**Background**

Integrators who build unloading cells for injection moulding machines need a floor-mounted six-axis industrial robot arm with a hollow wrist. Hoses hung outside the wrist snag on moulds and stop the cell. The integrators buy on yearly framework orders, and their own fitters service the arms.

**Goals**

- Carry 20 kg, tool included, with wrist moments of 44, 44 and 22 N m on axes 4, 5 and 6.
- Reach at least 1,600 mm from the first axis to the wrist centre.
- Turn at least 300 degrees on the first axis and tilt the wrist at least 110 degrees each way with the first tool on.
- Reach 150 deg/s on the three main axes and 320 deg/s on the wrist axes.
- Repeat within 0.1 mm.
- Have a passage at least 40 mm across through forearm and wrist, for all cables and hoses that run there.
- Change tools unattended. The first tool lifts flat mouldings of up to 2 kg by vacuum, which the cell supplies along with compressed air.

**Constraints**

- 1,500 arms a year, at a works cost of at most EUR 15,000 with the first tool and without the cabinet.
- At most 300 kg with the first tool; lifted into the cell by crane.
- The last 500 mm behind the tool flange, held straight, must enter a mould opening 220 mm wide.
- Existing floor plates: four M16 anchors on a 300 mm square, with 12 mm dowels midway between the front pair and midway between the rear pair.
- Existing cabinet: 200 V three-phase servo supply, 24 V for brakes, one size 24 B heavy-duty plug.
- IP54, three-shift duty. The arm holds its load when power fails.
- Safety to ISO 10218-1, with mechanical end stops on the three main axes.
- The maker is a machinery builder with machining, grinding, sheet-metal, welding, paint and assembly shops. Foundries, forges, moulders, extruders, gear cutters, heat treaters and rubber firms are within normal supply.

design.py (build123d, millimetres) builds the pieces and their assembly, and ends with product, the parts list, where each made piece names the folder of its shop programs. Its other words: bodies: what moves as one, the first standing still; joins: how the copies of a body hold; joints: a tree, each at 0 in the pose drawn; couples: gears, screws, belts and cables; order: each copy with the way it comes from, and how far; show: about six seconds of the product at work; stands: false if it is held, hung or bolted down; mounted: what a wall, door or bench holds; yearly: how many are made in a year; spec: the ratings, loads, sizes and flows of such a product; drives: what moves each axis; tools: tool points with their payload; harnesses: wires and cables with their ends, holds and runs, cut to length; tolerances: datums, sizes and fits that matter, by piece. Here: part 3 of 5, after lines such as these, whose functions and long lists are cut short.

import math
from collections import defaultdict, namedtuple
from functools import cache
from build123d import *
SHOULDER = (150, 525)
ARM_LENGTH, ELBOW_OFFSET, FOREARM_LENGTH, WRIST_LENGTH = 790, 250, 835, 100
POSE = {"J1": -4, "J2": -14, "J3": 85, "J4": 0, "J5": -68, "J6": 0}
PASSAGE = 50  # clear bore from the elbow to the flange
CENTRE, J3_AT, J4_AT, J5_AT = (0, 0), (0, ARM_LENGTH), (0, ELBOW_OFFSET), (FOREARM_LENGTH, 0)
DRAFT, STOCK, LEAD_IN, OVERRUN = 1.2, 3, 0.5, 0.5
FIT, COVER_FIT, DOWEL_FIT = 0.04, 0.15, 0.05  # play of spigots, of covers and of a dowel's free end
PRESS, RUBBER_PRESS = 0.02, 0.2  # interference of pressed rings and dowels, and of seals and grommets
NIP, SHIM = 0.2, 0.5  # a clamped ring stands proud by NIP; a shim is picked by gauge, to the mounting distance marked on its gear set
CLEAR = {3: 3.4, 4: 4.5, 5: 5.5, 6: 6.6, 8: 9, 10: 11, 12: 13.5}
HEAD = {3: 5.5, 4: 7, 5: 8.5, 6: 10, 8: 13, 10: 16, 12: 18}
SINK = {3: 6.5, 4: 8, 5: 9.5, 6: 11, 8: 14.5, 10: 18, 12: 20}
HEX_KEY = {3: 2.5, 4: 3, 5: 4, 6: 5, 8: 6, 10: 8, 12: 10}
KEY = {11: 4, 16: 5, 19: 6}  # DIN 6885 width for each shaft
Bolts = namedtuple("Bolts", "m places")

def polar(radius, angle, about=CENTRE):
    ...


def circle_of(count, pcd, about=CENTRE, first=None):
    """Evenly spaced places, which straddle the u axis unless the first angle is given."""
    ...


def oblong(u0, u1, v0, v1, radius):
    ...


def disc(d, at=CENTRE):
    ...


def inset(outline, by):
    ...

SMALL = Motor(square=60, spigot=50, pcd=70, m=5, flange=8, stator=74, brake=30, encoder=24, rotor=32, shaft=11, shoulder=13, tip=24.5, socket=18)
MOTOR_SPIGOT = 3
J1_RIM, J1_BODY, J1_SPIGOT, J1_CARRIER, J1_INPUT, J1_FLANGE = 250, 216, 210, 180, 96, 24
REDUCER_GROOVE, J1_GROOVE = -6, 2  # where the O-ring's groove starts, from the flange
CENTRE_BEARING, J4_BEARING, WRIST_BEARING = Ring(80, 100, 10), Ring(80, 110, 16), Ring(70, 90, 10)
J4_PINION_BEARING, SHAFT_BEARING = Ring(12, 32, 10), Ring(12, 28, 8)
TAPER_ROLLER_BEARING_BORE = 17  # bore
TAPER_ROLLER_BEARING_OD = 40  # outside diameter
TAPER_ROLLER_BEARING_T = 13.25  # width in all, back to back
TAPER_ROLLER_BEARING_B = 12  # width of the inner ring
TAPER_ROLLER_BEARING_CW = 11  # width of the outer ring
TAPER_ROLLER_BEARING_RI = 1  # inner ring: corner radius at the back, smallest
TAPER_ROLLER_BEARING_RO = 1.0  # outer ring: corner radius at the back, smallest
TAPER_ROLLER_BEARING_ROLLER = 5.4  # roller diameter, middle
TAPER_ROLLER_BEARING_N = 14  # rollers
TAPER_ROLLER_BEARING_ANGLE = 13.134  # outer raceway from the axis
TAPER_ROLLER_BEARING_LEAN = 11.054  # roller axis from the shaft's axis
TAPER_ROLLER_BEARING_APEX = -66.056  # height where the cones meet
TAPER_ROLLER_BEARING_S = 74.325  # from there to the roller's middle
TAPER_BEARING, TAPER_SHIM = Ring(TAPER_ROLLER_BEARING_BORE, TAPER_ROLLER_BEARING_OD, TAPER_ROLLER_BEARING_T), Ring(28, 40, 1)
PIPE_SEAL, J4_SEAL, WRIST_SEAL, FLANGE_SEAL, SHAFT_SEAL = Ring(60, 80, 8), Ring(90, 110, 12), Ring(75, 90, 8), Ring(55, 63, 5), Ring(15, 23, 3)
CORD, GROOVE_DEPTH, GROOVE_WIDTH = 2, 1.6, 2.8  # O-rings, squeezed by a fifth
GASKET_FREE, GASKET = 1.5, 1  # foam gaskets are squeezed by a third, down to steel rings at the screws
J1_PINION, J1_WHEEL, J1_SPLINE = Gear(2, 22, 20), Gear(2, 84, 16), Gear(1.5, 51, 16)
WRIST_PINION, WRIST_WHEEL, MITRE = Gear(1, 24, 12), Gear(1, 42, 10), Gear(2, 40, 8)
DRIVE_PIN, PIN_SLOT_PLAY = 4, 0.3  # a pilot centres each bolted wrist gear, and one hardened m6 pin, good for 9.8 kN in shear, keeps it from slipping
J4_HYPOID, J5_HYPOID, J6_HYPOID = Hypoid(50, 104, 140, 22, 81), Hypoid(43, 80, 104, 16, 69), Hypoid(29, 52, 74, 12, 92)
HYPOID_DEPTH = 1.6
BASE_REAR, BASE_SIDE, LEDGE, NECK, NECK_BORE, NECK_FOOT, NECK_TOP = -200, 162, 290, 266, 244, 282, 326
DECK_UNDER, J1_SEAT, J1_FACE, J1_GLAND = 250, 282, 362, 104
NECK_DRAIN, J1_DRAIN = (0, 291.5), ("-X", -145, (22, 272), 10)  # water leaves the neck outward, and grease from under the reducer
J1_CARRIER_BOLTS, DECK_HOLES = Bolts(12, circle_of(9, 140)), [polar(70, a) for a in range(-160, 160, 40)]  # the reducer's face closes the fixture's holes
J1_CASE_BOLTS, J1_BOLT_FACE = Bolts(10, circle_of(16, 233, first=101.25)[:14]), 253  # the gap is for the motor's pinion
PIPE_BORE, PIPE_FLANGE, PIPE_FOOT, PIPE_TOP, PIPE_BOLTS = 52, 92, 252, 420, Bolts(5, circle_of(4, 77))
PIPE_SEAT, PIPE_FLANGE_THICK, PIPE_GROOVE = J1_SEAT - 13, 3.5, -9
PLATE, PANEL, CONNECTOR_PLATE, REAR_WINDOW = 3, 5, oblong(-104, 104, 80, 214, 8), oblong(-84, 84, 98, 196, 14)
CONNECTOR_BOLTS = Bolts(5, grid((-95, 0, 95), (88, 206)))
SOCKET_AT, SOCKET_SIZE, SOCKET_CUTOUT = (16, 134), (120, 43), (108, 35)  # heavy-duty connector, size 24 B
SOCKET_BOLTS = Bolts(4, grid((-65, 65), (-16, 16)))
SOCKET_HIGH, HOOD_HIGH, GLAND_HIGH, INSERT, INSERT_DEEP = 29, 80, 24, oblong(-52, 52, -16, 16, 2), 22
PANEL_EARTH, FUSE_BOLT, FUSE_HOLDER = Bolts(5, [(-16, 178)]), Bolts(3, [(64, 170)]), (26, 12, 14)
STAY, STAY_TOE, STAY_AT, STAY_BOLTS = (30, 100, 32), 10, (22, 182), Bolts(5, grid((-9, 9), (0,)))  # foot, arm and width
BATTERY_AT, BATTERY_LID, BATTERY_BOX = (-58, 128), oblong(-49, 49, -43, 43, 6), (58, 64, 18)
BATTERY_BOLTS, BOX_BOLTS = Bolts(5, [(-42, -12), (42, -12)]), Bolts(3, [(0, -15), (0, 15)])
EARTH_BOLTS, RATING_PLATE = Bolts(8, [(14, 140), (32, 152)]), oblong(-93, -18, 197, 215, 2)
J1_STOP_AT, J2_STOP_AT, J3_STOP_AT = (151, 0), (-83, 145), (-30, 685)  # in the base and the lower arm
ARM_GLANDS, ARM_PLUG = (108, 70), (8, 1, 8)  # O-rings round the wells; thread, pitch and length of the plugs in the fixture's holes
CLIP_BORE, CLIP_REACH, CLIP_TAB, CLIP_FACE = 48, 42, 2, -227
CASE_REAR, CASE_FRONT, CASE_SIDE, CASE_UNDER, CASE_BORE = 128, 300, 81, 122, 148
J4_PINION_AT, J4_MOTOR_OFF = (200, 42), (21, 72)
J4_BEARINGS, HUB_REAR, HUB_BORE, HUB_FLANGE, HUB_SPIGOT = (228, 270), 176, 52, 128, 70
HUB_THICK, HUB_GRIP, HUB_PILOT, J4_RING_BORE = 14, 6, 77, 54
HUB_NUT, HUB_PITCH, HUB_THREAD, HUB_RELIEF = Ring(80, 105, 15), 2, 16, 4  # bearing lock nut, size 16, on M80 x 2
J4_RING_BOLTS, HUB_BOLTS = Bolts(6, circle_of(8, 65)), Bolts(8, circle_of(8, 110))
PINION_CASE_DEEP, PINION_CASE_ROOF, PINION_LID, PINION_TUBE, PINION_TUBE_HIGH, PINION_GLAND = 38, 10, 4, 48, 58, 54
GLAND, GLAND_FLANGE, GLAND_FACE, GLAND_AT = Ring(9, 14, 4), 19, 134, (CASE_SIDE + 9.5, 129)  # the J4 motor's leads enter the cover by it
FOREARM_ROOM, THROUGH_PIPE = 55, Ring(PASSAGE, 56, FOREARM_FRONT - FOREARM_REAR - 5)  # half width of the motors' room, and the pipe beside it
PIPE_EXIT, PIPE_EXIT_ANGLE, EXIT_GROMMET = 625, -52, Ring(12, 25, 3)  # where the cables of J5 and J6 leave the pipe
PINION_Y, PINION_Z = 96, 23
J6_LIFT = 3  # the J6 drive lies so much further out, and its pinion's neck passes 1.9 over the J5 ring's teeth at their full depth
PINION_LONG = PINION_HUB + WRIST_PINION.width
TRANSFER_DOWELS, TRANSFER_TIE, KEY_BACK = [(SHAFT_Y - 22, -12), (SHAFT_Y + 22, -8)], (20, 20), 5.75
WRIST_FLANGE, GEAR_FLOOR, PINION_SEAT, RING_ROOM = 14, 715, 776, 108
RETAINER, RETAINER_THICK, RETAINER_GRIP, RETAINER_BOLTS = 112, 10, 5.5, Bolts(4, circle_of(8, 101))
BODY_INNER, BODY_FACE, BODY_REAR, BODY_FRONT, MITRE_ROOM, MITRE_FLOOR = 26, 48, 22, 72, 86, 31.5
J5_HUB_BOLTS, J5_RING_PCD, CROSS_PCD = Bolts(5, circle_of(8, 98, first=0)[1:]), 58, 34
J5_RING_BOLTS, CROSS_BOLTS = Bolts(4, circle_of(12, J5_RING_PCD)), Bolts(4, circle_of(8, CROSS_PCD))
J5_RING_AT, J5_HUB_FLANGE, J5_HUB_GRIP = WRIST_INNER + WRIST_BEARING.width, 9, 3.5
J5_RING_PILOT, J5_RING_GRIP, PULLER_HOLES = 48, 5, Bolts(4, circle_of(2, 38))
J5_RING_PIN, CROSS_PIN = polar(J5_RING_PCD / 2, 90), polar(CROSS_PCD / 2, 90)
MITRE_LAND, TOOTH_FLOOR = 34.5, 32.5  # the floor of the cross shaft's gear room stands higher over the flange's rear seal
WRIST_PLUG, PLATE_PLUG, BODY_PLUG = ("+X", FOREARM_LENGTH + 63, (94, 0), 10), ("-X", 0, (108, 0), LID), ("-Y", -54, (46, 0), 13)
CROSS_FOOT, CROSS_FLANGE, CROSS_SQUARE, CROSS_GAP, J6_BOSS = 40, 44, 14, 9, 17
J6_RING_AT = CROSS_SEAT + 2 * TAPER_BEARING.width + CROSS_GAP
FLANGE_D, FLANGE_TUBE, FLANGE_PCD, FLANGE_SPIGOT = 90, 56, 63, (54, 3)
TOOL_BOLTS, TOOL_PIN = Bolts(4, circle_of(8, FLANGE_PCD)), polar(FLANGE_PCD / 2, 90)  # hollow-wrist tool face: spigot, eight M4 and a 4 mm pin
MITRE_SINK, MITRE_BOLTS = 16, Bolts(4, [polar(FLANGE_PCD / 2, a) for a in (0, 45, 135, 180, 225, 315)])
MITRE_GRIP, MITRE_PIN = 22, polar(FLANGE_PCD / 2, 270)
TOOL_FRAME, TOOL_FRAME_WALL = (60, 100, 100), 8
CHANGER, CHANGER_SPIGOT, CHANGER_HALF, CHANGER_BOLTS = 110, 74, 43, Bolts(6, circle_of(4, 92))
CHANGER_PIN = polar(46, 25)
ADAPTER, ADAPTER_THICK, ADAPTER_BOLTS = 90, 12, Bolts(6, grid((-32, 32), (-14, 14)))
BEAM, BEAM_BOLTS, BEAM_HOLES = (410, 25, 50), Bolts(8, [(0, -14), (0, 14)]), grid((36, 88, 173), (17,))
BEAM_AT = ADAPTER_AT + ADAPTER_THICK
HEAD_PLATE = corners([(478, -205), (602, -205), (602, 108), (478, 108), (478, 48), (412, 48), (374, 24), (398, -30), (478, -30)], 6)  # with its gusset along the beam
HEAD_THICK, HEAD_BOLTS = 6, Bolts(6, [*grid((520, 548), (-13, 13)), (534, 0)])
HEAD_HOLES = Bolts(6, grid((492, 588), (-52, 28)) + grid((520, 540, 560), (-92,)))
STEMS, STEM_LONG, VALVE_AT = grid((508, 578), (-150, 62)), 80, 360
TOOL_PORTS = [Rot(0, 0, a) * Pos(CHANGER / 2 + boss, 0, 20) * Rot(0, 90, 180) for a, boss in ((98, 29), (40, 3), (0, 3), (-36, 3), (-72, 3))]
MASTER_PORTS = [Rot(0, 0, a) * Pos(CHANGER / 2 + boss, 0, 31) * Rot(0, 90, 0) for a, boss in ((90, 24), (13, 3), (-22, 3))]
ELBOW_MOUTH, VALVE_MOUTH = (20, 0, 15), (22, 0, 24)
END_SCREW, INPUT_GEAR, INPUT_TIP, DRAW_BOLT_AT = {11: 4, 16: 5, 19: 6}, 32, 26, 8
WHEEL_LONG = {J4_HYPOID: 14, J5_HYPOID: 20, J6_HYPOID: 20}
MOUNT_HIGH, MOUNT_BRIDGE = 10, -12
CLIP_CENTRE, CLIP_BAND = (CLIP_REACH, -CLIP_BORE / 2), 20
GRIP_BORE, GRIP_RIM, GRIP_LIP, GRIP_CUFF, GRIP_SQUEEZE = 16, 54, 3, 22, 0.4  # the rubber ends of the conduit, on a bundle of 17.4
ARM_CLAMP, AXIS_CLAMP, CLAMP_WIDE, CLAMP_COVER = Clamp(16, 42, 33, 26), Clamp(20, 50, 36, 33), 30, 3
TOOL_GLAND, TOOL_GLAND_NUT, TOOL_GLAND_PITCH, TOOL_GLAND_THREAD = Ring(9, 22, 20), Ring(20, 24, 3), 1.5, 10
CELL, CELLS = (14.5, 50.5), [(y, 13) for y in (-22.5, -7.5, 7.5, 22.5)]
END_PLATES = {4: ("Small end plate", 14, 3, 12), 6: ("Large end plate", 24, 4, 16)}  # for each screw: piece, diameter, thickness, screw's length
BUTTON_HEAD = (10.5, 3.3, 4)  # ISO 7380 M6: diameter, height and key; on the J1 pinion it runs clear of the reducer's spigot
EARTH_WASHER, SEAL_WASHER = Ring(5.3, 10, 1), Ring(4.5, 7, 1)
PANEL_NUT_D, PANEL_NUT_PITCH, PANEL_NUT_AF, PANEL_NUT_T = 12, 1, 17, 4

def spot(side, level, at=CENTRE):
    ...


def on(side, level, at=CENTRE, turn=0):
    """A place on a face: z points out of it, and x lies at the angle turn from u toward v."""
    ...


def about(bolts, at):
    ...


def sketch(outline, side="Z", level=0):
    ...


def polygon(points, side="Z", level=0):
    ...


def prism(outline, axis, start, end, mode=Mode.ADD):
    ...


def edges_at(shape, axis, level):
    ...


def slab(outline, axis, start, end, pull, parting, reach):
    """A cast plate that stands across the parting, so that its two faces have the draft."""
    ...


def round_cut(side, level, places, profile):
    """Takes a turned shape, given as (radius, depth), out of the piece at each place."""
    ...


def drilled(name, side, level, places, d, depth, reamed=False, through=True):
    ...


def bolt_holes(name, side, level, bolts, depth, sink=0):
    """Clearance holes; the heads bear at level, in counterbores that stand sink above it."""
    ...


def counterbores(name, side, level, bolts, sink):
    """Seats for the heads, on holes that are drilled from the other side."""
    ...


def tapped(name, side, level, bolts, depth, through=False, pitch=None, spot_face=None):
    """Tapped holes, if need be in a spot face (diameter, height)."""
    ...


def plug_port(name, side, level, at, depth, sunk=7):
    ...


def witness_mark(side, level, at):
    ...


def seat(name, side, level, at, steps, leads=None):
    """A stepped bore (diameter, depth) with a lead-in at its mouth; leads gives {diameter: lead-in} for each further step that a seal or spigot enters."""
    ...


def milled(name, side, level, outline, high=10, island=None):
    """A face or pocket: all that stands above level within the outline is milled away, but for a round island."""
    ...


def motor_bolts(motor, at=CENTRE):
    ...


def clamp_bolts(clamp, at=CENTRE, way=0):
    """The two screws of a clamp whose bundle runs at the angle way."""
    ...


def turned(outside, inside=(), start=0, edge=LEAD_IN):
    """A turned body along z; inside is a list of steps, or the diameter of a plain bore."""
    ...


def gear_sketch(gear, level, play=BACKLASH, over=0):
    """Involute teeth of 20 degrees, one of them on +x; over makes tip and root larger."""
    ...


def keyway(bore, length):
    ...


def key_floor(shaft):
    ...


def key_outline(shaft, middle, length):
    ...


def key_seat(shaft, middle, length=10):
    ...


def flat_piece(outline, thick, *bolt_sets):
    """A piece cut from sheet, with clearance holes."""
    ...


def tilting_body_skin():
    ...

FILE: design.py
@cache
def tilting_body_core():
    """The two rooms of the mitre pair"""
    with BuildPart() as core:
        add(slab(disc(MITRE_ROOM - 2 * STOCK), "Y", MITRE_LAND + 2.5, BODY_FACE + 30, "Z", 0, 40))
        add(slab(disc(MITRE_ROOM - 2 * STOCK - 2), "X", MITRE_FLOOR + STOCK, BODY_FRONT + 30, "Z", 0, 40))
    return core.part


def make_tilting_body():
    face = BODY_FRONT - NIP
    with BuildPart() as body:
        add(tilting_body_skin())
        add(tilting_body_core(), mode=Mode.SUBTRACT)
        milled("retainer face", "+X", face, disc(RETAINER + 30), 5)
        seat("J6 bearing and gear room", "+X", face, CENTRE, [(WRIST_BEARING.outer, WRIST_BEARING.width - NIP), (MITRE_ROOM - 1, face - MITRE_FLOOR)])
        seat("rear seal", "+X", MITRE_FLOOR, CENTRE, [(FLANGE_SEAL.outer, FLANGE_SEAL.width), (FLANGE_TUBE, MITRE_FLOOR - BODY_REAR + 2)])
        tapped("retainer screws", "+X", face, RETAINER_BOLTS, 8)
        milled("hub face", "+Y", BODY_FACE, disc(RETAINER + 3))
        seat("hub spigot and gear room", "+Y", BODY_FACE, CENTRE, [(MITRE_ROOM, BODY_FACE - MITRE_LAND), (CROSS_FLANGE + 2, BODY_FACE - TOOTH_FLOOR)])
        milled("room for the teeth", "+Y", TOOTH_FLOOR, disc(MITRE_ROOM - 2), MITRE_LAND - TOOTH_FLOOR, island=disc(FLANGE_SEAL.outer + 3))
        tapped("hub screws", "+Y", BODY_FACE, J5_HUB_BOLTS, 10)
        plug_port("oil port", *BODY_PLUG)
    return body.part


def make_tool_flange():
    track, tube = 12, BODY_FRONT - WRIST_BEARING.width + NIP - BODY_REAR
    with BuildPart() as flange:
        turned([(FLANGE_SEAL.bore, track), (FLANGE_TUBE - FIT, tube - track), (WRIST_BEARING.bore, WRIST_BEARING.width - NIP), (WRIST_SEAL.bore, 14),
                (FLANGE_D, WRIST_LENGTH - BODY_FRONT - 14), (FLANGE_SPIGOT[0] - FIT, FLANGE_SPIGOT[1])], PASSAGE, start=BODY_REAR - WRIST_LENGTH)
        witness_mark("+Y", FLANGE_D / 2, (0, -10))
        tapped("tool screws", "+Z", 0, TOOL_BOLTS, 10)
        drilled("tool pin", "+Z", 0, [TOOL_PIN], 4 - PRESS / 2, 6, reamed=True, through=False)
        bolt_holes("mitre gear screws", "+Z", -MITRE_SINK, MITRE_BOLTS, MITRE_GRIP, sink=MITRE_SINK)
        counterbores("drive pin", "+Z", -MITRE_SINK, Bolts(DRIVE_PIN, [MITRE_PIN]), MITRE_SINK)
        drilled("drive pin", "+Z", -MITRE_SINK, [MITRE_PIN], DRIVE_PIN - PRESS, MITRE_GRIP, reamed=True)
    return flange.part


# ======== Tool
def make_tool_frame():
    """A slice of box section between flange and changer."""
    long, wide, high = TOOL_FRAME
    with BuildPart() as frame:
        with BuildSketch(Plane.XZ):
            with Locations((long / 2, 0)):
                Rectangle(long, high)
                Rectangle(long - 2 * TOOL_FRAME_WALL, high - 2 * TOOL_FRAME_WALL, mode=Mode.SUBTRACT)
        extrude(amount=wide / 2, both=True)
        seat("flange spigot and gland", "-X", 0, CENTRE, [(FLANGE_SPIGOT[0], FLANGE_SPIGOT[1] + OVERRUN), (TOOL_GLAND_NUT.bore + 0.3, TOOL_FRAME_WALL + OVERRUN)])
        bolt_holes("flange screws", "-X", 0, TOOL_BOLTS, TOOL_FRAME_WALL)
        drilled("pin hole", "-X", 0, [TOOL_PIN], 4 + DOWEL_FIT, TOOL_FRAME_WALL, reamed=True)
        seat("changer spigot", "+X", long, CENTRE, [(CHANGER_SPIGOT, TOOL_FRAME_WALL + OVERRUN)])
        tapped("changer bolts", "+X", long, CHANGER_BOLTS, TOOL_FRAME_WALL, through=True)
        drilled("changer pin", "+X", long, [CHANGER_PIN], 4 - PRESS, TOOL_FRAME_WALL, reamed=True)
    return frame.part


def make_tool_adapter():
    with BuildPart() as adapter:
        turned([(ADAPTER, ADAPTER_THICK)])
        bolt_holes("changer screws", "-Z", 0, ADAPTER_BOLTS, ADAPTER_THICK)
        bolt_holes("beam bolts", "-Z", 8, BEAM_BOLTS, ADAPTER_THICK - 8, sink=8)
    return adapter.part


def make_tool_beam():
    long, wide, high = BEAM
    with BuildPart() as beam:
        Box(long, wide, high, align=(Align.MIN, Align.CENTER, Align.CENTER))
        tapped("adapter bolts", "-X", 0, BEAM_BOLTS, 18)
        tapped("head plate screws", "+Y", wide / 2, about(HEAD_BOLTS, (-BEAM_AT, 0)), 12)
        drilled("holes for ties", "+Y", wide / 2, BEAM_HOLES, 5, wide)
        tapped("relief valve", "-Z", -high / 2, Bolts(10, [(VALVE_AT - BEAM_AT, 0)]), 13)
    return beam.part


def make_head_plate():
    with BuildPart() as plate:
        add(flat_piece(HEAD_PLATE, HEAD_THICK, HEAD_BOLTS, HEAD_HOLES))
        tapped("suction stems", "+Z", HEAD_THICK, Bolts(10, STEMS), HEAD_THICK, through=True)
    return plate.part


# ======== Bought parts
def rod(d, start, end, at=CENTRE, mode=Mode.ADD, axis="Z"):
    prism(disc(d, at), axis, start, end, mode)


def rods(d, start, end, places, mode=Mode.SUBTRACT):
    add([Solid.make_cylinder(d / 2, end - start, Plane((*at, start))) for at in places], mode=mode)


def spun(*steps, mode=Mode.ADD):
    """A stack of discs (diameter, from, to) about z."""
    rim = [(d / 2, z) for d, *ends in steps for z in ends]
    revolve(polygon([(0, rim[0][1]), *rim, (0, rim[-1][1])], "Y"), Axis.Z, mode=mode)


def hexagon(flats, start, end, mode=Mode.ADD):
    extrude(polygon(circle_of(6, flats / math.cos(math.pi / 6)), "Z", start), end - start, dir=(0, 0, 1), mode=mode)


@cache
def make_cap_screw(m, length):
    with BuildPart() as screw:
        revolve(polygon([(0, -length), (m * 0.4, -length), (m / 2, m / 10 - length), (m / 2, 0), (HEAD[m] / 2, 0),
                         (HEAD[m] / 2, m * 0.9), (HEAD[m] / 2 - m / 10, m), (0, m)], "Y"), Axis.Z)
        hexagon(HEX_KEY[m], m * 0.45, m, Mode.SUBTRACT)
    return screw.part


def make_button_screw(m, length):
    across, high, key = BUTTON_HEAD
    rim, crown = (across / 2, 0.5), (key * 0.6, high)
    with BuildPart() as screw:
        with BuildSketch(Plane.XZ):
            with BuildLine():
                Polyline(crown, (0, high), (0, -length), (m * 0.4, -length), (m / 2, m / 10 - length), (m / 2, 0), (across / 2, 0), rim)
                RadiusArc(crown, rim, m)
            make_face()
        revolve(axis=Axis.Z)
        hexagon(key, high / 3, high, Mode.SUBTRACT)
    return screw.part


@cache
def make_sleeve(bore, outer, length):
    """A washer, shim, dowel or cell: a plain ring or rod."""
    with BuildPart() as sleeve:
        rod(outer, 0, length)
        if bore:
            rod(bore, 0, length, mode=Mode.SUBTRACT)
    return sleeve.part


@cache
def make_nut(size):
    with BuildPart() as nut:
        hexagon(size.outer, 0, size.width)
        rod(size.bore, 0, size.width, mode=Mode.SUBTRACT)
    return nut.part


def make_panel_nut_nut():
    r, c = PANEL_NUT_D / 2, 0.2 * PANEL_NUT_PITCH  # thread drawn at its major diameter, with a small lead-in
    rise = 0.052 * PANEL_NUT_AF  # the corners are turned off at 30 degrees on the outer face
    with BuildPart() as nut:
        with BuildSketch(Plane.XZ):
            with BuildLine():
                Polyline((r + c, 0), (0.58 * PANEL_NUT_AF, 0), (0.58 * PANEL_NUT_AF, PANEL_NUT_T - rise),
                         (0.49 * PANEL_NUT_AF, PANEL_NUT_T), (r + c, PANEL_NUT_T), (r, PANEL_NUT_T - c), (r, c), close=True)
            make_face()
        revolve(axis=Axis.Z)
        with BuildSketch():
            RegularPolygon(PANEL_NUT_AF / 2, 6, major_radius=False)
        extrude(amount=PANEL_NUT_T, mode=Mode.INTERSECT)
    return nut.part


@cache
def make_key(shaft, length):
    with BuildPart() as key:
        prism(key_outline(shaft, 0, length), "X", key_floor(shaft), key_floor(shaft) + KEY[shaft])
    return key.part


@cache
def make_o_ring(bore):
    """Drawn round, in the middle of its groove under a bore."""
    with BuildPart() as ring:
        Torus((bore - GROOVE_DEPTH) / 2, CORD / 2)
    return ring.part


def raceway(size, play=0):
    """Balls or rollers are drawn as a rib on the inner ring"""
    split, w = size.bore + (size.outer - size.bore) * 0.32 + play, size.width
    return (split, 0, w * 0.3 - play / 2), (split + w / 3, w * 0.3 - play / 2, w * 0.7 + play / 2), (split, w * 0.7 + play / 2, w)


@cache
def make_inner_ring(size):
    with BuildPart() as ring:
        spun(*raceway(size))
        rod(size.bore, 0, size.width, mode=Mode.SUBTRACT)
    return ring.part


@cache
def make_outer_ring(size):
    with BuildPart() as ring:
        rod(size.outer, 0, size.width)
        chamfer(ring.edges().filter_by(GeomType.CIRCLE), 0.3)
        spun(*raceway(size, 0.06), mode=Mode.SUBTRACT)
        for face in (0, size.width):
            rod(size.bore + (size.outer - size.bore) * 0.68, face - 0.3, face + 0.3, mode=Mode.SUBTRACT)  # cage and seals lie below the faces
    return ring.part


def make_taper_roller_bearing_outer_ring():
    slope = math.tan(math.radians(TAPER_ROLLER_BEARING_ANGLE))
    with BuildPart() as ring:
        Cylinder(TAPER_ROLLER_BEARING_OD / 2, TAPER_ROLLER_BEARING_CW, align=(Align.CENTER, Align.CENTER, Align.MIN))
        fillet(ring.edges().filter_by(GeomType.CIRCLE).sort_by(Axis.Z)[0], TAPER_ROLLER_BEARING_RO)
        Cone(0.04 - TAPER_ROLLER_BEARING_APEX * slope, 0.04 + (TAPER_ROLLER_BEARING_CW - TAPER_ROLLER_BEARING_APEX) * slope, TAPER_ROLLER_BEARING_CW, align=(Align.CENTER, Align.CENTER, Align.MIN), mode=Mode.SUBTRACT)
    return ring.part


def make_taper_roller_bearing_inner_ring():
    half = math.radians(TAPER_ROLLER_BEARING_ANGLE - TAPER_ROLLER_BEARING_LEAN)  # the roller's own taper
    slope = math.tan(math.radians(TAPER_ROLLER_BEARING_LEAN) - half)
    long = 0.68 * TAPER_ROLLER_BEARING_B
    low, high = TAPER_ROLLER_BEARING_T - 0.87 * TAPER_ROLLER_BEARING_B, TAPER_ROLLER_BEARING_T - 0.19 * TAPER_ROLLER_BEARING_B  # the raceway lies between two ribs
    r_low, r_high = (low - TAPER_ROLLER_BEARING_APEX) * slope + 0.05, (high - TAPER_ROLLER_BEARING_APEX) * slope + 0.05
    cage = (TAPER_ROLLER_BEARING_BORE + TAPER_ROLLER_BEARING_OD) / 4 + 0.2 * TAPER_ROLLER_BEARING_ROLLER
    flare = 0.41 * TAPER_ROLLER_BEARING_B * math.tan(math.radians(TAPER_ROLLER_BEARING_LEAN))
    with BuildPart() as ring:
        with Locations((0, 0, (low + high) / 2)):
            Cone(cage - flare, cage + flare, 0.82 * TAPER_ROLLER_BEARING_B)
            Cone(cage - flare - 0.12 * TAPER_ROLLER_BEARING_ROLLER, cage + flare - 0.12 * TAPER_ROLLER_BEARING_ROLLER, 0.82 * TAPER_ROLLER_BEARING_B, mode=Mode.SUBTRACT)
        with Locations(*[Rot(0, 0, 360 * k / TAPER_ROLLER_BEARING_N) * Pos(0, 0, TAPER_ROLLER_BEARING_APEX) * Rot(0, TAPER_ROLLER_BEARING_LEAN, 0) * Pos(0, 0, TAPER_ROLLER_BEARING_S) for k in range(TAPER_ROLLER_BEARING_N)]):
            Cone((TAPER_ROLLER_BEARING_S - long / 2) * math.tan(half), (TAPER_ROLLER_BEARING_S + long / 2) * math.tan(half), long)
        with BuildSketch(Plane.XZ):
            Polygon((TAPER_ROLLER_BEARING_BORE / 2, TAPER_ROLLER_BEARING_T - TAPER_ROLLER_BEARING_B), (r_low + 0.12 * TAPER_ROLLER_BEARING_ROLLER, TAPER_ROLLER_BEARING_T - TAPER_ROLLER_BEARING_B), (r_low + 0.12 * TAPER_ROLLER_BEARING_ROLLER, low), (r_low, low), (r_high, high),
                    (r_high + 0.35 * TAPER_ROLLER_BEARING_ROLLER, high), (r_high + 0.35 * TAPER_ROLLER_BEARING_ROLLER, TAPER_ROLLER_BEARING_T), (TAPER_ROLLER_BEARING_BORE / 2, TAPER_ROLLER_BEARING_T), align=None)
        revolve(axis=Axis.Z)
        fillet(ring.edges().filter_by(GeomType.CIRCLE).group_by(Axis.Z)[-1].sort_by(SortBy.RADIUS)[0], TAPER_ROLLER_BEARING_RI)
    return ring.part


@cache
def make_lip_seal(size):
    """The air side lies on z = 0."""
    r, room, w = size.bore / 2, (size.outer + RUBBER_PRESS - size.bore) / 2, size.width
    case = [(0.93, 0), (1, 0.1), (1, 0.9), (0.93, 1), (0.76, 1), (0.72, 0.95), (0.72, 0.28)]
    lip = [(0.3, 0.28), (0.25, 0.42), (0.4, 0.6), (0.36, 0.88), (0.23, 0.95), (0, 0.72), (0.2, 0.28), (0.22, 0)]
    with BuildPart() as seal:
        revolve(polygon([(r + a * room, b * w) for a, b in case] + [(r + a * w, b * w) for a, b in lip], "Y"), Axis.Z)
    return seal.part


def motor_sockets(motor):
    """Middle and size of the swivelling power and encoder sockets."""
    power, encoder = -motor.stator - motor.brake / 2, -motor.stator - motor.brake - motor.encoder / 2
    return [(Vector((motor.square + motor.socket) / 2 + 1, way * (motor.socket - 8), z), size)
            for way, z, size in ((1, power, motor.socket), (-1, encoder, min(motor.socket, 16)))]


def socket_block(motor, which, root):
    middle, size = motor_sockets(motor)[which]
    prism(oblong(root, middle.X + size / 2, middle.Y - size / 2, middle.Y + size / 2, 2), "Z", middle.Z - size / 2, middle.Z + size / 2)


@cache
def make_motor_stator(motor):
    """Flange, case and winding of a servo motor; the flange's face lies on z = 0 and the shaft points to +z."""
    half = motor.square / 2
    with BuildPart() as stator:
        prism(oblong(-half, half, -half, half, half / 8), "Z", -motor.stator, 0)
        rods(HEAD[motor.m] * 2.4, -motor.stator, -motor.flange, circle_of(4, motor.pcd + HEAD[motor.m] * 1.2))
        rod(motor.spigot - FIT, 0, MOTOR_SPIGOT)
        rods(CLEAR[motor.m], -motor.flange, 0, motor_bolts(motor).places)
        spun((motor.shaft + 3.06, -motor.stator, 12 - motor.stator), (motor.rotor + 1, 12 - motor.stator, -motor.flange - 4),
             (motor.shaft + 3.06, -motor.flange - 4, MOTOR_SPIGOT), mode=Mode.SUBTRACT)
    return stator.part


@cache
def make_motor_rotor(motor):
    seat_long = motor.tip - motor.shoulder
    with BuildPart() as rotor:
        spun((6, -motor.stator - motor.brake - 6, -motor.stator - motor.brake),
             (motor.shaft + 3, -motor.stator - motor.brake, 12.1 - motor.stator), (motor.rotor, 12.1 - motor.stator, -motor.flange - 4.1),
             (motor.shaft + 3, -motor.flange - 4.1, motor.shoulder), (motor.shaft, motor.shoulder, motor.tip))
        rod(motor.square * 0.5, -motor.stator - motor.brake - 7, -motor.stator - motor.brake - 6)  # code disc
        with Locations((0, 0, motor.shoulder + seat_long / 2)):
            add(make_key(motor.shaft, seat_long - 1.5))
        rod(END_SCREW[motor.shaft], motor.tip - 3 * END_SCREW[motor.shaft], motor.tip, mode=Mode.SUBTRACT)
    return rotor.part


@cache
def make_motor_brake(motor):
    with BuildPart() as brake:
        rod(motor.square - 3, -motor.stator - motor.brake, -motor.stator)
        socket_block(motor, 0, motor.square / 4)
        rod(motor.shaft + 3.06, -motor.stator - motor.brake, -motor.stator, mode=Mode.SUBTRACT)
    return brake.part


@cache
def make_motor_encoder(motor):
    top = -motor.stator - motor.brake
    with BuildPart() as cap:
        rod(motor.square * 0.8, top - motor.encoder, top)
        fillet(edges_at(cap.part, "Z", top - motor.encoder), 3)
        socket_block(motor, 1, motor.square / 5)
        rod(motor.square * 0.8 - 6, top - motor.encoder + 3, top, mode=Mode.SUBTRACT)
    return cap.part


@cache
def make_encoder_board(motor):
    face = -motor.stator - motor.brake - 11
    with BuildPart() as board:
        rod(motor.square * 0.8 - 6, face - 1.6, face)
        with Locations((motor.square / 5, 0, face + 1), (0, 0, face - 2.6)):
            Box(9, 9, 2)
    return board.part


def make_reducer_case(size):
    """Pin ring of a two-stage cycloidal reducer; its flange seats on z = 0 and the output points to +z."""
    start, end = REDUCER_GROOVE, REDUCER_GROOVE + GROOVE_WIDTH
    with BuildPart() as case:
        spun((size.body - FIT, -size.spigot, start), (size.body - 2 * GROOVE_DEPTH, start, end),
             (size.body - FIT, end, 0), (size.rim, 0, size.flange), (size.body, size.flange, size.nose))
        spun((size.output + 0.06, -size.spigot, -0.05), (size.output + 10, -0.05, size.flange + 0.05),
             (size.output + 0.06, size.flange + 0.05, size.nose), mode=Mode.SUBTRACT)
        rods(CLEAR[size.case_bolts.m], 0, size.flange, size.case_bolts.places)
    return case.part


def make_reducer_carrier(size):
    """Cranks, cycloid discs and main bearings are drawn as one with it"""
    with BuildPart() as carrier:
        spun((size.output - FIT, -size.spigot, 0), (size.output + 9, 0, size.flange), (size.output - FIT, size.flange, size.face))
        rod(INPUT_GEAR + 1, -size.spigot, INPUT_TIP + 2, mode=Mode.SUBTRACT)
        rods(size.output_bolts.m, size.face - 2 * size.output_bolts.m - 2, size.face, size.output_bolts.places)
    return carrier.part


@cache
def make_reducer_input(motor, wall):
    """The reducer's input gear, which a bolt draws onto the shoulder of the motor's shaft. Its teeth are left off"""
    start, end = motor.shoulder - wall, motor.tip - wall + 1
    with BuildPart() as gear:
        rod(INPUT_GEAR, start, INPUT_TIP)
        chamfer(edges_at(gear.part, "Z", INPUT_TIP), 1)
        m = END_SCREW[motor.shaft]
        spun((motor.shaft, start, end), (CLEAR[m], end, DRAW_BOLT_AT), (SINK[m], DRAW_BOLT_AT, INPUT_TIP), mode=Mode.SUBTRACT)
        with Locations((0, 0, start)):
            keyway(motor.shaft, end - start)
    return gear.part


def make_j1_reducer_case():
    """Pin ring of the hollow reducer; the carrier's seat lies on z = 0."""
    face = J1_FACE - J1_SEAT
    start, end = face + J1_GROOVE, face + J1_GROOVE + GROOVE_WIDTH
    with BuildPart() as case:
        spun((J1_BODY, 10, face - J1_FLANGE), (J1_RIM, face - J1_FLANGE, face), (J1_SPIGOT - FIT, face, start),
             (J1_SPIGOT - 2 * GROOVE_DEPTH, start, end), (J1_SPIGOT - FIT, end, face + 7))
        spun((J1_CARRIER + 0.06, 10, 19.95), (J1_CARRIER + 12, 19.95, 60.05), (J1_CARRIER + 0.06, 60.05, face + 7), mode=Mode.SUBTRACT)
        rods(CLEAR[J1_CASE_BOLTS.m], face - J1_FLANGE, face, J1_CASE_BOLTS.places)
    return case.part


def make_j1_reducer_carrier():
    face = J1_FACE - J1_SEAT
    with BuildPart() as carrier:
        spun((J1_CARRIER - FIT, 0, 20), (J1_CARRIER + 11, 20, 60), (J1_CARRIER - FIT, 60, face))
        spun((PIPE_SEAL.bore + 4, 0, 39), (84, 39, 39.95), (J1_INPUT + 0.1, 39.95, 56.05),
             (90, 56.05, face - 10), (CENTRE_BEARING.outer, face - 10, face), mode=Mode.SUBTRACT)
        rods(J1_CARRIER_BOLTS.m, 0, 26, J1_CARRIER_BOLTS.places)
    return carrier.part


def make_j1_reducer_input():
    with BuildPart() as ring:
        extrude(sketch(disc(J1_INPUT)) - gear_sketch(J1_SPLINE, 0, play=-0.02, over=0.15), J1_SPLINE.width, dir=(0, 0, 1))
    return ring.part


def face_teeth(size, top):
    """The curved tooth spaces of a hypoid ring, drawn straight"""
    step, gaps = 360 / size.ratio, []
    for a in (k * step for k in range(size.ratio)):
        rim = [polar(size.inner / 2 - 0.5, a), polar(size.outer / 2 + 0.5, a + 14),
               polar(size.outer / 2 + 0.5, a + 14 + step / 2), polar(size.inner / 2 - 0.5, a + step / 2)]
        gaps.append(Solid.extrude(polygon(rim, "Z", top - 2), (0, 0, 3)))
    add(gaps, mode=Mode.SUBTRACT)


def make_j4_ring_gear():
    """Its web lies on the shim at z = 0, and its bore on the hub's pilot; the collar behind runs in the rear seal."""
    top, rear = J4_PINION_AT[0] - J4_HYPOID.head / 2 - HUB_REAR - 0.2, CASE_REAR + 3 - HUB_REAR
    with BuildPart() as ring:
        spun((J4_SEAL.bore, rear, -4), (J4_HYPOID.outer, -4, top))
        spun((80, rear, -10), (J4_RING_BORE, -10, 0), (HUB_PILOT, 0, 6), (J4_HYPOID.inner, 6, top), mode=Mode.SUBTRACT)
        rods(CLEAR[J4_RING_BOLTS.m], -10, 0, J4_RING_BOLTS.places)
        face_teeth(J4_HYPOID, top)
    return ring.part


def pin_slot(at):
    """A close fit round the gear and long toward its centre, so that pin and pilot don't bind."""
    return [(*polar(way * PIN_SLOT_PLAY, heading(CENTRE, at), at), DRIVE_PIN / 2) for way in (-1, 1)]


def make_j5_ring_gear():
    top = PINION_Y - J5_HYPOID.head / 2 - J5_RING_AT - 0.2
    with BuildPart() as ring:
        spun((76, SHIM, 1), (82, 1, 4), (J5_HYPOID.outer, 4, top))
        spun((J5_RING_PILOT, 0, J5_RING_GRIP), (68, J5_RING_GRIP, 7.5), (J5_HYPOID.inner, 7.5, top), mode=Mode.SUBTRACT)
        rods(CLEAR[J5_RING_BOLTS.m], 0, J5_RING_GRIP, J5_RING_BOLTS.places)
        prism(pin_slot(J5_RING_PIN), "Z", 0, J5_RING_GRIP, Mode.SUBTRACT)
        face_teeth(J5_HYPOID, top)
    return ring.part


def make_j6_ring_gear():
    top = PINION_Y + J6_LIFT - J6_HYPOID.head / 2 - J6_RING_AT - 0.2
    with BuildPart() as ring:
        spun((48, SHIM, 3.2), (J6_HYPOID.outer, 3.2, top), (26, top, J6_BOSS))
        rods(PULLER_HOLES.m, 0, top, PULLER_HOLES.places)
        extrude(sketch(disc(J6_HYPOID.inner), "Z", top - 0.5) - sketch(disc(26), "Z", top - 0.5), 0.5, dir=(0, 0, 1), mode=Mode.SUBTRACT)
        extrude(sketch(disc(TAPER_BEARING.bore + FIT)) & polygon(circle_of(4, CROSS_SQUARE * math.sqrt(2))), J6_BOSS, dir=(0, 0, 1), mode=Mode.SUBTRACT)
        face_teeth(J6_HYPOID, top)
    return ring.part


def hypoid_pinion(size, shank):
    """The wheel's hub ends at z = 0. The spiral tooth is drawn as rings that stand just clear of the ring gear"""
    tail, head, neck = WHEEL_LONG[size] - 0.5, (size.outer - size.inner) * 0.68, max(15, size.head - 2)
    done = sum(length for _, length in shank)
    crest = [(size.head / 2 - HYPOID_DEPTH * (k % 4 in (0, 3)), size.reach + head * k / 15) for k in range(16)]
    with BuildPart() as pinion:
        turned([*shank, (neck, tail + size.reach - done - 7), (neck, 7, 2 * crest[0][0])], start=-tail, edge=0.3)
        revolve(polygon([(0, crest[0][1]), *crest, (0, crest[-1][1])], "Y"), Axis.Z)
        key_seat(SMALL.shaft, KEY_BACK - tail)
        rod(4, -tail, 12 - tail, mode=Mode.SUBTRACT)
    return pinion.part


def make_j4_hypoid_pinion():
    return hypoid_pinion(J4_HYPOID, [(SMALL.shaft, WHEEL_LONG[J4_HYPOID]), (J4_PINION_BEARING.bore, PINION_CASE_ROOF + PINION_TUBE_HIGH), (16.5, 3.5)])


def make_wrist_hypoid_pinion(size):
    """The two inner rings are pressed against its collar."""
    journal = (TAPER_BEARING.bore + PRESS, TAPER_SHIM.width + TAPER_BEARING.width)
    return hypoid_pinion(size, [(SMALL.shaft, WHEEL_LONG[size] - 0.5), journal, (22, PINION_SEAT - GEAR_FLOOR - 2 * journal[1]), journal])


def mitre_teeth():
    """Rim and teeth of a mitre gear whose cones meet at the origin."""
    r, m, near = MITRE.module * MITRE.teeth / 2, MITRE.module, 0.86

    def point(high, across=0, part=1):
        return Vector(r + high / math.sqrt(2), across, r - high / math.sqrt(2)) * part

    flank = [(high, math.pi * m / 4 - 0.08 - high * math.tan(math.radians(20)) - high * high / 30) for high in (-1.4 * m, 0, m * 0.9)]
    tooth = Solid.make_loft([Wire.make_polygon([point(h, w, part) for h, w in flank] + [point(h, -w, part) for h, w in flank[::-1]])
                             for part in (near + 0.005, 0.995)], ruled=True)
    heel, toe, back = point(-1.25 * m), point(-1.25 * m, part=near), point(-2.5 * m)
    revolve(polygon([(0, toe.Z), (toe.X, toe.Z), (heel.X, heel.Z), (back.X, back.Z), (0, back.Z)], "Y"), Axis.Z)
    add([Rot(0, 0, k * 360 / MITRE.teeth) * tooth for k in range(MITRE.teeth)])


def make_cross_mitre_gear():
    with BuildPart() as gear:
        mitre_teeth()
        rod(CROSS_FLANGE, CROSS_FOOT - 7, CROSS_FOOT)
        rod(CROSS_FLANGE, CROSS_FOOT, CROSS_FOOT + 5, mode=Mode.SUBTRACT)
        rods(CROSS_BOLTS.m, CROSS_FOOT - 7, CROSS_FOOT, CROSS_BOLTS.places)
        prism(pin_slot(CROSS_PIN), "Z", CROSS_FOOT - 7, CROSS_FOOT, Mode.SUBTRACT)
    return gear.part


def make_flange_mitre_gear():
    back = BODY_FRONT - WRIST_BEARING.width
    with BuildPart() as gear:
        mitre_teeth()
        spun((70, 43, 47), (76, 47, back))
        rod(FLANGE_TUBE, 30, back, mode=Mode.SUBTRACT)
        rods(MITRE_BOLTS.m, back - 11, back, MITRE_BOLTS.places)
        rods(DRIVE_PIN, back - 11, back, circle_of(2, FLANGE_PCD))  # the pin finds a hole either way round
    return gear.part


@cache
def make_eye_bolt():
    with BuildPart() as bolt:
        revolve(polygon([(0, -17), (4, -17), (5, -16), (5, 0), (12.5, 0), (12.5, 3.6), (2.8, 8), (0, 8)], "Y"), Axis.Z)
        with Locations(Location((0, 0, 22.5), (90, 0, 0))):
            Torus(17.5, 5)
    return bolt.part


@cache
def make_screw_plug():
    with BuildPart() as plug:
        spun((10, -8, 0), (14, 0, 3))
        hexagon(5, -2, 3, Mode.SUBTRACT)
    return plug.part


@cache
def make_taper_plug():
    """Its outer end lies on z = 0; the thread's taper is left off"""
    with BuildPart() as plug:
        rod(ARM_PLUG[0], -ARM_PLUG[2], 0)
        hexagon(4, -4, 0, Mode.SUBTRACT)
    return plug.part


def make_hub_nut():
    with BuildPart() as nut:
        spun((HUB_NUT.outer - 10, 0, 2), (HUB_NUT.outer, 2, HUB_NUT.width))
        rod(HUB_NUT.bore, 0, HUB_NUT.width, mode=Mode.SUBTRACT)
        with PolarLocations(HUB_NUT.outer / 2, 4):
            Box(7, 8, 2 * HUB_NUT.width, mode=Mode.SUBTRACT)
    return nut.part


@cache
def make_harness_clip():
    """A rubber-lined P-clip; its tab lies on z = 0, with the screw at the origin."""
    half = CLIP_BAND / 2
    with BuildPart() as clip:
        rod(CLIP_BORE + 5, -half, half, CLIP_CENTRE, axis="Y")
        prism(oblong(-half, CLIP_REACH, -half, half, 2), "Z", 0, CLIP_TAB)
        rod(CLIP_BORE, -half, half, CLIP_CENTRE, Mode.SUBTRACT, "Y")
        rod(CLEAR[6], 0, CLIP_TAB, mode=Mode.SUBTRACT)
    return clip.part


@cache
def make_conduit_grip():
    """The clip squeezes it onto the bundle and lies between its two rims; the conduit's end sits in its cuff. Its slit is left out"""
    half, mouth = CLIP_BAND / 2, CLIP_BAND / 2 + GRIP_LIP
    with BuildPart() as grip:
        spun((GRIP_RIM, -mouth, -half), (CLIP_BORE + GRIP_SQUEEZE, -half, half), (GRIP_RIM, half, mouth + GRIP_CUFF))
        round_cut("-Z", -mouth, [CENTRE], [(GRIP_BORE / 2 + 2, 0), (GRIP_BORE / 2, 4), (GRIP_BORE / 2, 2 * mouth)])
        rod(CLIP_BORE, mouth, mouth + GRIP_CUFF, mode=Mode.SUBTRACT)
    return grip.part

@cache
def make_harness_clamp(size):
    """The bundle lies along x. Its two halves and the steel cover plate are drawn as one"""
    with BuildPart() as clamp:
        prism(oblong(-CLAMP_WIDE / 2, CLAMP_WIDE / 2, -size.long / 2, size.long / 2, 5), "Z", 0, size.high + CLAMP_COVER)
        round_cut("+X", CLAMP_WIDE / 2, [(0, size.high / 2)],
                  [(size.bore / 2 + 1.5, 0), (size.bore / 2, 3), (size.bore / 2, CLAMP_WIDE - 3), (size.bore / 2 + 1.5, CLAMP_WIDE)])
        rods(CLEAR[6], 0, size.high + CLAMP_COVER, clamp_bolts(size).places)
    return clamp.part


def make_tool_gland():
    """Its shoulder lies on z = 0, and its dome nut is drawn tight on the bundle."""
    bore, flats, high = TOOL_GLAND
    with BuildPart() as gland:
        spun((TOOL_GLAND_NUT.bore, -TOOL_GLAND_THREAD, high))
        fillet(edges_at(gland.part, "Z", high), 3)
        hexagon(TOOL_GLAND_NUT.outer, 0, 4)
        hexagon(flats, 7, 15)
        rod(bore, -TOOL_GLAND_THREAD, high, mode=Mode.SUBTRACT)
        round_cut("-Z", -TOOL_GLAND_THREAD, [CENTRE], [(8.5, 0), (7, 2), (7, TOOL_GLAND_THREAD + 5)])
    return gland.part


def connector_outline(grow=0):
    return oblong(-SOCKET_SIZE[0] / 2 - grow, SOCKET_SIZE[0] / 2 + grow, -SOCKET_SIZE[1] / 2, SOCKET_SIZE[1] / 2, 5)


def make_base_socket():
    with BuildPart() as socket:
        prism(connector_outline(10), "Z", 0, 4)
        prism(connector_outline(), "Z", 4, SOCKET_HIGH)
        prism(INSERT, "Z", -INSERT_DEEP, SOCKET_HIGH + 12)
        for x in (-SOCKET_SIZE[0] / 2 - 2.5, SOCKET_SIZE[0] / 2 + 2.5):
            prism(oblong(x - 4, x + 4, -11, 11, 2), "Z", SOCKET_HIGH - 8, SOCKET_HIGH)  # lever
        rods(CLEAR[SOCKET_BOLTS.m], 0, 4, SOCKET_BOLTS.places)
    return socket.part


def make_connector_hood():
    with BuildPart() as hood:
        prism(connector_outline(), "Z", 0, HOOD_HIGH)
        fillet(edges_at(hood.part, "Z", HOOD_HIGH), 4)
        prism(inset(connector_outline(), -1.5), "Z", 0, 9)
        hexagon(41, HOOD_HIGH, HOOD_HIGH + 10)
        rod(38, HOOD_HIGH + 10, HOOD_HIGH + GLAND_HIGH)
        prism(INSERT, "Z", 0, HOOD_HIGH - 6, Mode.SUBTRACT)
    return hood.part


def make_battery_holder():
    wide, long, high = BATTERY_BOX
    with BuildPart() as holder:
        prism(oblong(-wide / 2, wide / 2, -long / 2, long / 2, 2), "Z", 0, high)
        for at in CELLS:
            prism([(at[0], at[1] + 0.1, CELL[0] / 2 + 0.1), (at[0], high, CELL[0] / 2 - 0.5)], "X", -CELL[1] / 2, CELL[1] / 2, Mode.SUBTRACT)
        rods(BOX_BOLTS.m, 0, 8, BOX_BOLTS.places)
    return holder.part


def make_fuse_holder():
    """A chassis holder with its fuse under a cap."""
    long, wide, high = FUSE_HOLDER
    with BuildPart() as holder:
        prism(oblong(-long / 2, long / 2, -wide / 2, wide / 2, 2), "Z", 0, high)
        spun((CLEAR[FUSE_BOLT.m], 0, 3), (SINK[FUSE_BOLT.m], 3, high), mode=Mode.SUBTRACT)
    return holder.part


@cache
def make_tie_mount():
    """A saddle for a cable tie; the bundle lies along x."""
    with BuildPart() as mount:
        prism(oblong(MOUNT_BRIDGE - 7, 7, -7, 7, 3), "Z", 0, MOUNT_HIGH)
        prism(oblong(MOUNT_BRIDGE - 4.5, MOUNT_BRIDGE + 4.5, MOUNT_HIGH - 6, MOUNT_HIGH - 2, 0.5), "Y", -7, 7, Mode.SUBTRACT)
        spun((CLEAR[5], 0, 3), (SINK[5], 3, MOUNT_HIGH), mode=Mode.SUBTRACT)
    return mount.part


def make_cover_gland():
    """The cover's slot slides over its neck, and its flanges rest on the elbow."""
    with BuildPart() as gland:
        spun((GLAND_FLANGE, -GLAND.width - 2, -GLAND.width), (GLAND.outer - COVER_FIT, -GLAND.width, 0), (GLAND_FLANGE, 0, 2), (15, 2, 16))
        hexagon(16, 5, 13)
        rod(GLAND.bore, -GLAND.width - 2, 16, mode=Mode.SUBTRACT)
    return gland.part


def make_exit_grommet():
    """Drawn as it lies in the pipe's wall; the pipe runs along x."""
    top = THROUGH_PIPE.outer / 2 + EXIT_GROMMET.width
    with BuildPart() as grommet:
        for d, pipe in ((EXIT_GROMMET.outer + 5, THROUGH_PIPE.outer), (EXIT_GROMMET.outer + RUBBER_PRESS, THROUGH_PIPE.bore)):
            rod(d, 0, top + 1)
            rod(pipe, -20, 20, mode=Mode.SUBTRACT, axis="X")
        rod(2 * top, -20, 20, mode=Mode.INTERSECT, axis="X")
        rod(EXIT_GROMMET.bore, 0, top + 1, mode=Mode.SUBTRACT)
    return grommet.part


def make_air_inlet():
    with BuildPart() as inlet:
        rod(12, -20, 0)
        hexagon(17, 0, 6)
        rod(14, 6, 20)
        rod(4, -20, 20, mode=Mode.SUBTRACT)
    return inlet.part


def air_ports(ports):
    add([port * Solid.make_cylinder(8, 6, Plane((0, 0, -6))) for port in ports])
    add([port * Solid.make_cylinder(3, 8, Plane((0, 0, -8))) for port in ports], mode=Mode.SUBTRACT)


def make_changer_master():
    with BuildPart() as master:
        spun((CHANGER_SPIGOT - FIT, -4, 0), (CHANGER, 0, 14), (CHANGER - 6, 14, 20), (CHANGER, 20, CHANGER_HALF),
             (50, CHANGER_HALF, CHANGER_HALF + 12), (54, CHANGER_HALF + 12, CHANGER_HALF + 18))
        for way in (-1, 1):
            prism(oblong(-18, 18, way * 64 - 13, way * 64 + 13, 4), "Z", 12, CHANGER_HALF - 1)  # valve and signal modules
        rods(CLEAR[CHANGER_BOLTS.m], 0, 12, CHANGER_BOLTS.places)
        rods(SINK[CHANGER_BOLTS.m], 12, CHANGER_HALF, CHANGER_BOLTS.places)
        rods(4 + DOWEL_FIT, 0, 7, [CHANGER_PIN])
        air_ports(MASTER_PORTS)
    return master.part


def make_changer_tool_plate():
    with BuildPart() as plate:
        spun((CHANGER, 0, 34), (CHANGER - 6, 34, CHANGER_HALF))
        for way in (-1, 1):
            prism(oblong(-30, 2, way * 64 - 17, way * 64 + 17, 4), "Z", 1, 32)  # valve and signal modules
        air_ports(TOOL_PORTS)
        spun((50, 0, 12), (54, 12, 18), mode=Mode.SUBTRACT)
        rods(SINK[CHANGER_BOLTS.m], 0, CHANGER_HALF, CHANGER_BOLTS.places)
        rods(ADAPTER_BOLTS.m, CHANGER_HALF - 15, CHANGER_HALF, ADAPTER_BOLTS.places)
    return plate.part


@cache
def make_air_elbow():
    with BuildPart() as elbow:
        rod(6, -6, 0)
        hexagon(12, 0, 6)
        rod(11, 6, ELBOW_MOUTH[2] + 7)
        rod(12, 0, ELBOW_MOUTH[0], (0, ELBOW_MOUTH[2]), axis="X")
        rod(3, -6, ELBOW_MOUTH[2], mode=Mode.SUBTRACT)
        rod(4, -2, ELBOW_MOUTH[0], (0, ELBOW_MOUTH[2]), Mode.SUBTRACT, "X")
    return elbow.part


@cache
def make_suction_stem():
    """Its hexagon seats on z = 0, and the cup's end points to -z; it is drawn without spring and stroke"""
    with BuildPart() as stem:
        spun((8, -40, -12), (10, -12, 0), (10, 0, STEM_LONG / 2))
        hexagon(14, 0, 6)
        hexagon(12, STEM_LONG / 2 - 10, STEM_LONG / 2)
        spun((5, -40, -32), (3, -32, STEM_LONG / 2 - 8), (6, STEM_LONG / 2 - 8, STEM_LONG / 2), mode=Mode.SUBTRACT)
    return stem.part


@cache
def make_suction_cup():
    with BuildPart() as cup:
        revolve(polygon([(1.2, -6), (2.5, -6), (2.5, 0), (7, 0), (7, 8), (15, 14), (14, 15), (1.2, 9)], "Y"), Axis.Z)
    return cup.part


def make_relief_valve():
    with BuildPart() as valve:
        spun((10, -10, 0), (22, 0, 58), (14, 58, 80))
        hexagon(24, 0, 8)
        rod(12, 0, VALVE_MOUTH[0], (0, VALVE_MOUTH[2]), axis="X")
    return valve.part


# ======== Places, in the order of assembly
# J1 to J3 and the transfer case are packed with grease; the J4 case takes 1.4 l of oil and the wrist 0.25 l.
# Their fixed faces that have no O-ring get anaerobic sealant, and the thread lock seals the screws that reach the oil
BASE = Rot(0, 0, 180)
TURRET = BASE * Rot(0, 0, POSE["J1"])
ARM = TURRET * Pos(spot("Y", 0, SHOULDER)) * Rot(0, POSE["J2"], 0)
ELBOW = ARM * Pos(0, 0, ARM_LENGTH) * Rot(0, POSE["J3"], 0)
FORE = ELBOW * Pos(0, 0, ELBOW_OFFSET) * Rot(POSE["J4"], 0, 0)
WRIST = FORE * Pos(FOREARM_LENGTH, 0, 0) * Rot(0, POSE["J5"], 0)
FLANGE = WRIST * Pos(WRIST_LENGTH, 0, 0) * Rot(POSE["J6"], 0, 0)
FLIP = Rot(180, 0, 0)
PLACES, BODIES, JOINS = defaultdict(list), defaultdict(list), []


def point(frame, *at):
    return list((frame * Pos(*at)).position)


def direction(frame, *along):
    return list((frame * Pos(*along)).position - frame.position)


def up(place, by):
    return place * Pos(0, 0, by)


def copy_of(piece, body, place):
    PLACES[piece].append(place)
    BODIES[body].append(f"{piece}-{len(PLACES[piece])}")
    return BODIES[body][-1]


def copy_at(piece, place):
    return f"{piece}-{PLACES[piece].index(place) + 1}"


def step(copies, place, way=1, travel=200):
    """Copies that come in along the z of a place: from above it, or from below."""
    return {"put": copies, "from": direction(place, 0, 0, way), "travel": travel}


def put(piece, body, *places, way=1, travel=200, along=None, **joins):
    copies = [copy_of(piece, body, place) for place in places]
    JOINS.extend([copy, mate, kind] for copy in copies for kind, mate in joins.items())
    return step(copies, along or places[0], way, travel)


def screws(body, frame, side, level, bolts, length, lock="thread lock"):
    """Thread lock cracks plastics, so screws that clamp them have a nylon patch; earth screws stay bare."""
    return put(f"Cap screw M{bolts.m}x{length}" + (f", {lock}" if lock else ""), body,
               *[frame * on(side, level, at) for at in bolts.places], travel=length + 25)


def group(name, place, steps, way=1, travel=300):
    return [{"group": name, "steps": steps}, step(["@" + name], place, way, travel)]


def bearing(kind, place, housing, shaft, way=1, **pressed):
    """A bearing between two bodies. Outer or inner names the copy that this ring is pressed to; the other rings are slip fits."""
    rings = {ring: copy_of(f"{kind} {ring} ring", body, place) for ring, body in (("outer", housing), ("inner", shaft))}
    JOINS.extend([rings[ring], mate, "press"] for ring, mate in pressed.items())
    return step(list(rings.values()), place, way)


def end_screw(body, place, m):
    piece, _, thick, length = END_PLATES[m]
    return [put(piece, body, place, travel=30), screws(body, place, "+Z", thick, Bolts(m, [CENTRE]), length)]


def shim(size, body, place, way=1):
    return put(f"Shim {size.bore}", body, place, way=way)


def face_ring(bore, body, floor):
    """An O-ring that lies on the floor of a seat."""
    return put(f"O-ring {bore}", body, up(floor, GROOVE_DEPTH / 2), travel=30)


def motor_ring(size, body, place):
    return face_ring(size.spigot, body, up(place, MOTOR_SPIGOT + GROOVE_DEPTH) * FLIP)


def motor(axis, size, body, place):
    parts = [copy_of(f"{size} motor {part}", body, place) for part in ("stator", "brake", "encoder", "encoder board")]
    return step([*parts, copy_of(f"{size} motor rotor", f"{axis} rotor", place)], place, -1)


def motor_screws(size, body, place, length):
    return screws(body, place, "-Z", -size.flange, motor_bolts(size), length)


def turn_rotor(size, angle):
    PLACES[f"{size} motor rotor"][-1] *= Rot(0, 0, angle)
    return PLACES[f"{size} motor rotor"][-1]


def pinion(piece, body, rotor, length=PINION_LONG):
    seat_at = up(rotor, SMALL.shoulder)
    return [put(piece, body, seat_at), *end_screw(body, up(seat_at, length), 4)]


def drive_pin(body, top, at, length, into):
    """It is pressed in with retaining compound, until its end lies at top."""
    return put(f"Drive pin {DRIVE_PIN}x{length}", body, top * Pos(*at, -length), travel=length + 25, press=into)


def plugs(body, frame, ports):
    return [put("Screw plug", body, frame * on(side, level, at), travel=25) for side, level, at, _ in ports]


def o_ring(bore, body, place):
    """It is stretched over its spigot into the groove; "opened" stands for that"""
    return {"put": [copy_of(f"O-ring {bore}", body, place)], "in_place": "opened"}


def reducer(axis, case, carrier, place, *more):
    return step([copy_of(f"{axis} reducer case", case, place), copy_of(f"{axis} reducer carrier", *carrier), *more], place)


def geared_motor(axis, name, size, body, place, case, length):
    """A motor with the reducer's input gear bolted to its shaft."""
    rotor = f"{axis} rotor"
    return group(f"{axis} motor", place, [motor(axis, name, body, place), put(f"{axis} reducer input gear", rotor, case),
                                          screws(rotor, case, "+Z", DRAW_BOLT_AT, Bolts(END_SCREW[size.shaft], [CENTRE]), length)], way=-1)


def stop(axis, body, place, casting):
    return group(f"{axis} stop", place, [put("Stop pin", body, place, press=casting), put("Stop buffer", body, place, way=-1)], travel=60)


def gasket_on(piece, body, face, bolts):
    """A gasket and its steel rings, under a lid whose inner face is z = 0."""
    return [put(piece, body, up(face, (GASKET - GASKET_FREE) / 2), way=-1),
            put(f"Gasket stop {bolts.m}", body, *[face * Pos(*at) for at in bolts.places], way=-1, travel=30)]


def tie_mount(body, place):
    return [put("Tie mount", body, place, travel=60), screws(body, place, "+Z", 3, Bolts(5, [CENTRE]), 12, "nylon patch")]


def harness_clamp(size, body, place):
    return [put(f"Harness clamp {size.bore}", body, place, travel=60), screws(body, place, "+Z", size.high + CLAMP_COVER, clamp_bolts(size), 45)]


def heading(a, b):
    return math.degrees(math.atan2(b[1] - a[1], b[0] - a[0]))


def base_steps():
    pipe, rear = up(BASE, PIPE_SEAT), up(PANEL_FACE, -PANEL)
    return [
        {"put": [copy_of("Base", "base", BASE)]},
        *group("pipe", BASE, [put("Cable pipe", "base", pipe), o_ring(PIPE_SEAL.bore, "base", up(pipe, PIPE_GROOVE))]),
        screws("base", pipe, "+Z", PIPE_FLANGE_THICK, PIPE_BOLTS, 12),
        face_ring(J1_GLAND, "base", up(BASE, J1_SEAT - GROOVE_DEPTH)),
        *stop("J1", "base", BASE * on("+Z", NECK_FOOT, J1_STOP_AT), "Base-1"),
        *plugs("base", BASE, [J1_DRAIN]),
        *gasket_on("Connector gasket", "base", PANEL_FACE, CONNECTOR_BOLTS),
        *group("connector plate", rear, [
            put("Connector plate", "base", rear),
            put("Air inlet", "base", *AIR_INLETS),
            put("Inlet nut", "base", *[inlet * on("-Z", -PANEL) for inlet in AIR_INLETS]),
            put("Cable stay", "base", CABLE_STAY),
            screws("base", CABLE_STAY, "+Z", PLATE, STAY_BOLTS, 8),
            put("Fuse holder", "base", FUSE),
            screws("base", rear, "+Z", PANEL + 3, FUSE_BOLT, 8),
            put("Earth washer", "base", EARTH),
            screws("base", rear, "+Z", PANEL + EARTH_WASHER.width, PANEL_EARTH, 6, None)], way=-1),
        screws("base", rear, "-Z", 0, CONNECTOR_BOLTS, 16, None),
        step([copy_of("Base socket", "base", SOCKET), copy_of("Connector hood", "base", up(SOCKET, SOCKET_HIGH))], SOCKET),
        screws("base", SOCKET, "+Z", 4, SOCKET_BOLTS, 10),
        screws("base", BASE, "+Y", BASE_SIDE, EARTH_BOLTS, 16, None),
    ]


def battery_steps():
    return [
        *gasket_on("Battery gasket", "base", BATTERY, BATTERY_BOLTS),
        *group("battery", BATTERY, [put("Battery lid", "base", up(BATTERY, -PLATE)), put("Battery holder", "base", BATTERY),
                                    screws("base", BATTERY, "-Z", -PLATE, BOX_BOLTS, 10, "nylon patch"),
                                    put("Cell", "base", *[BATTERY * on("+X", -CELL[1] / 2, at) for at in CELLS], along=BATTERY, snap="Battery holder-1")],
               way=-1),
        screws("base", BATTERY, "-Z", -PLATE, BATTERY_BOLTS, 12, "nylon patch"),
    ]
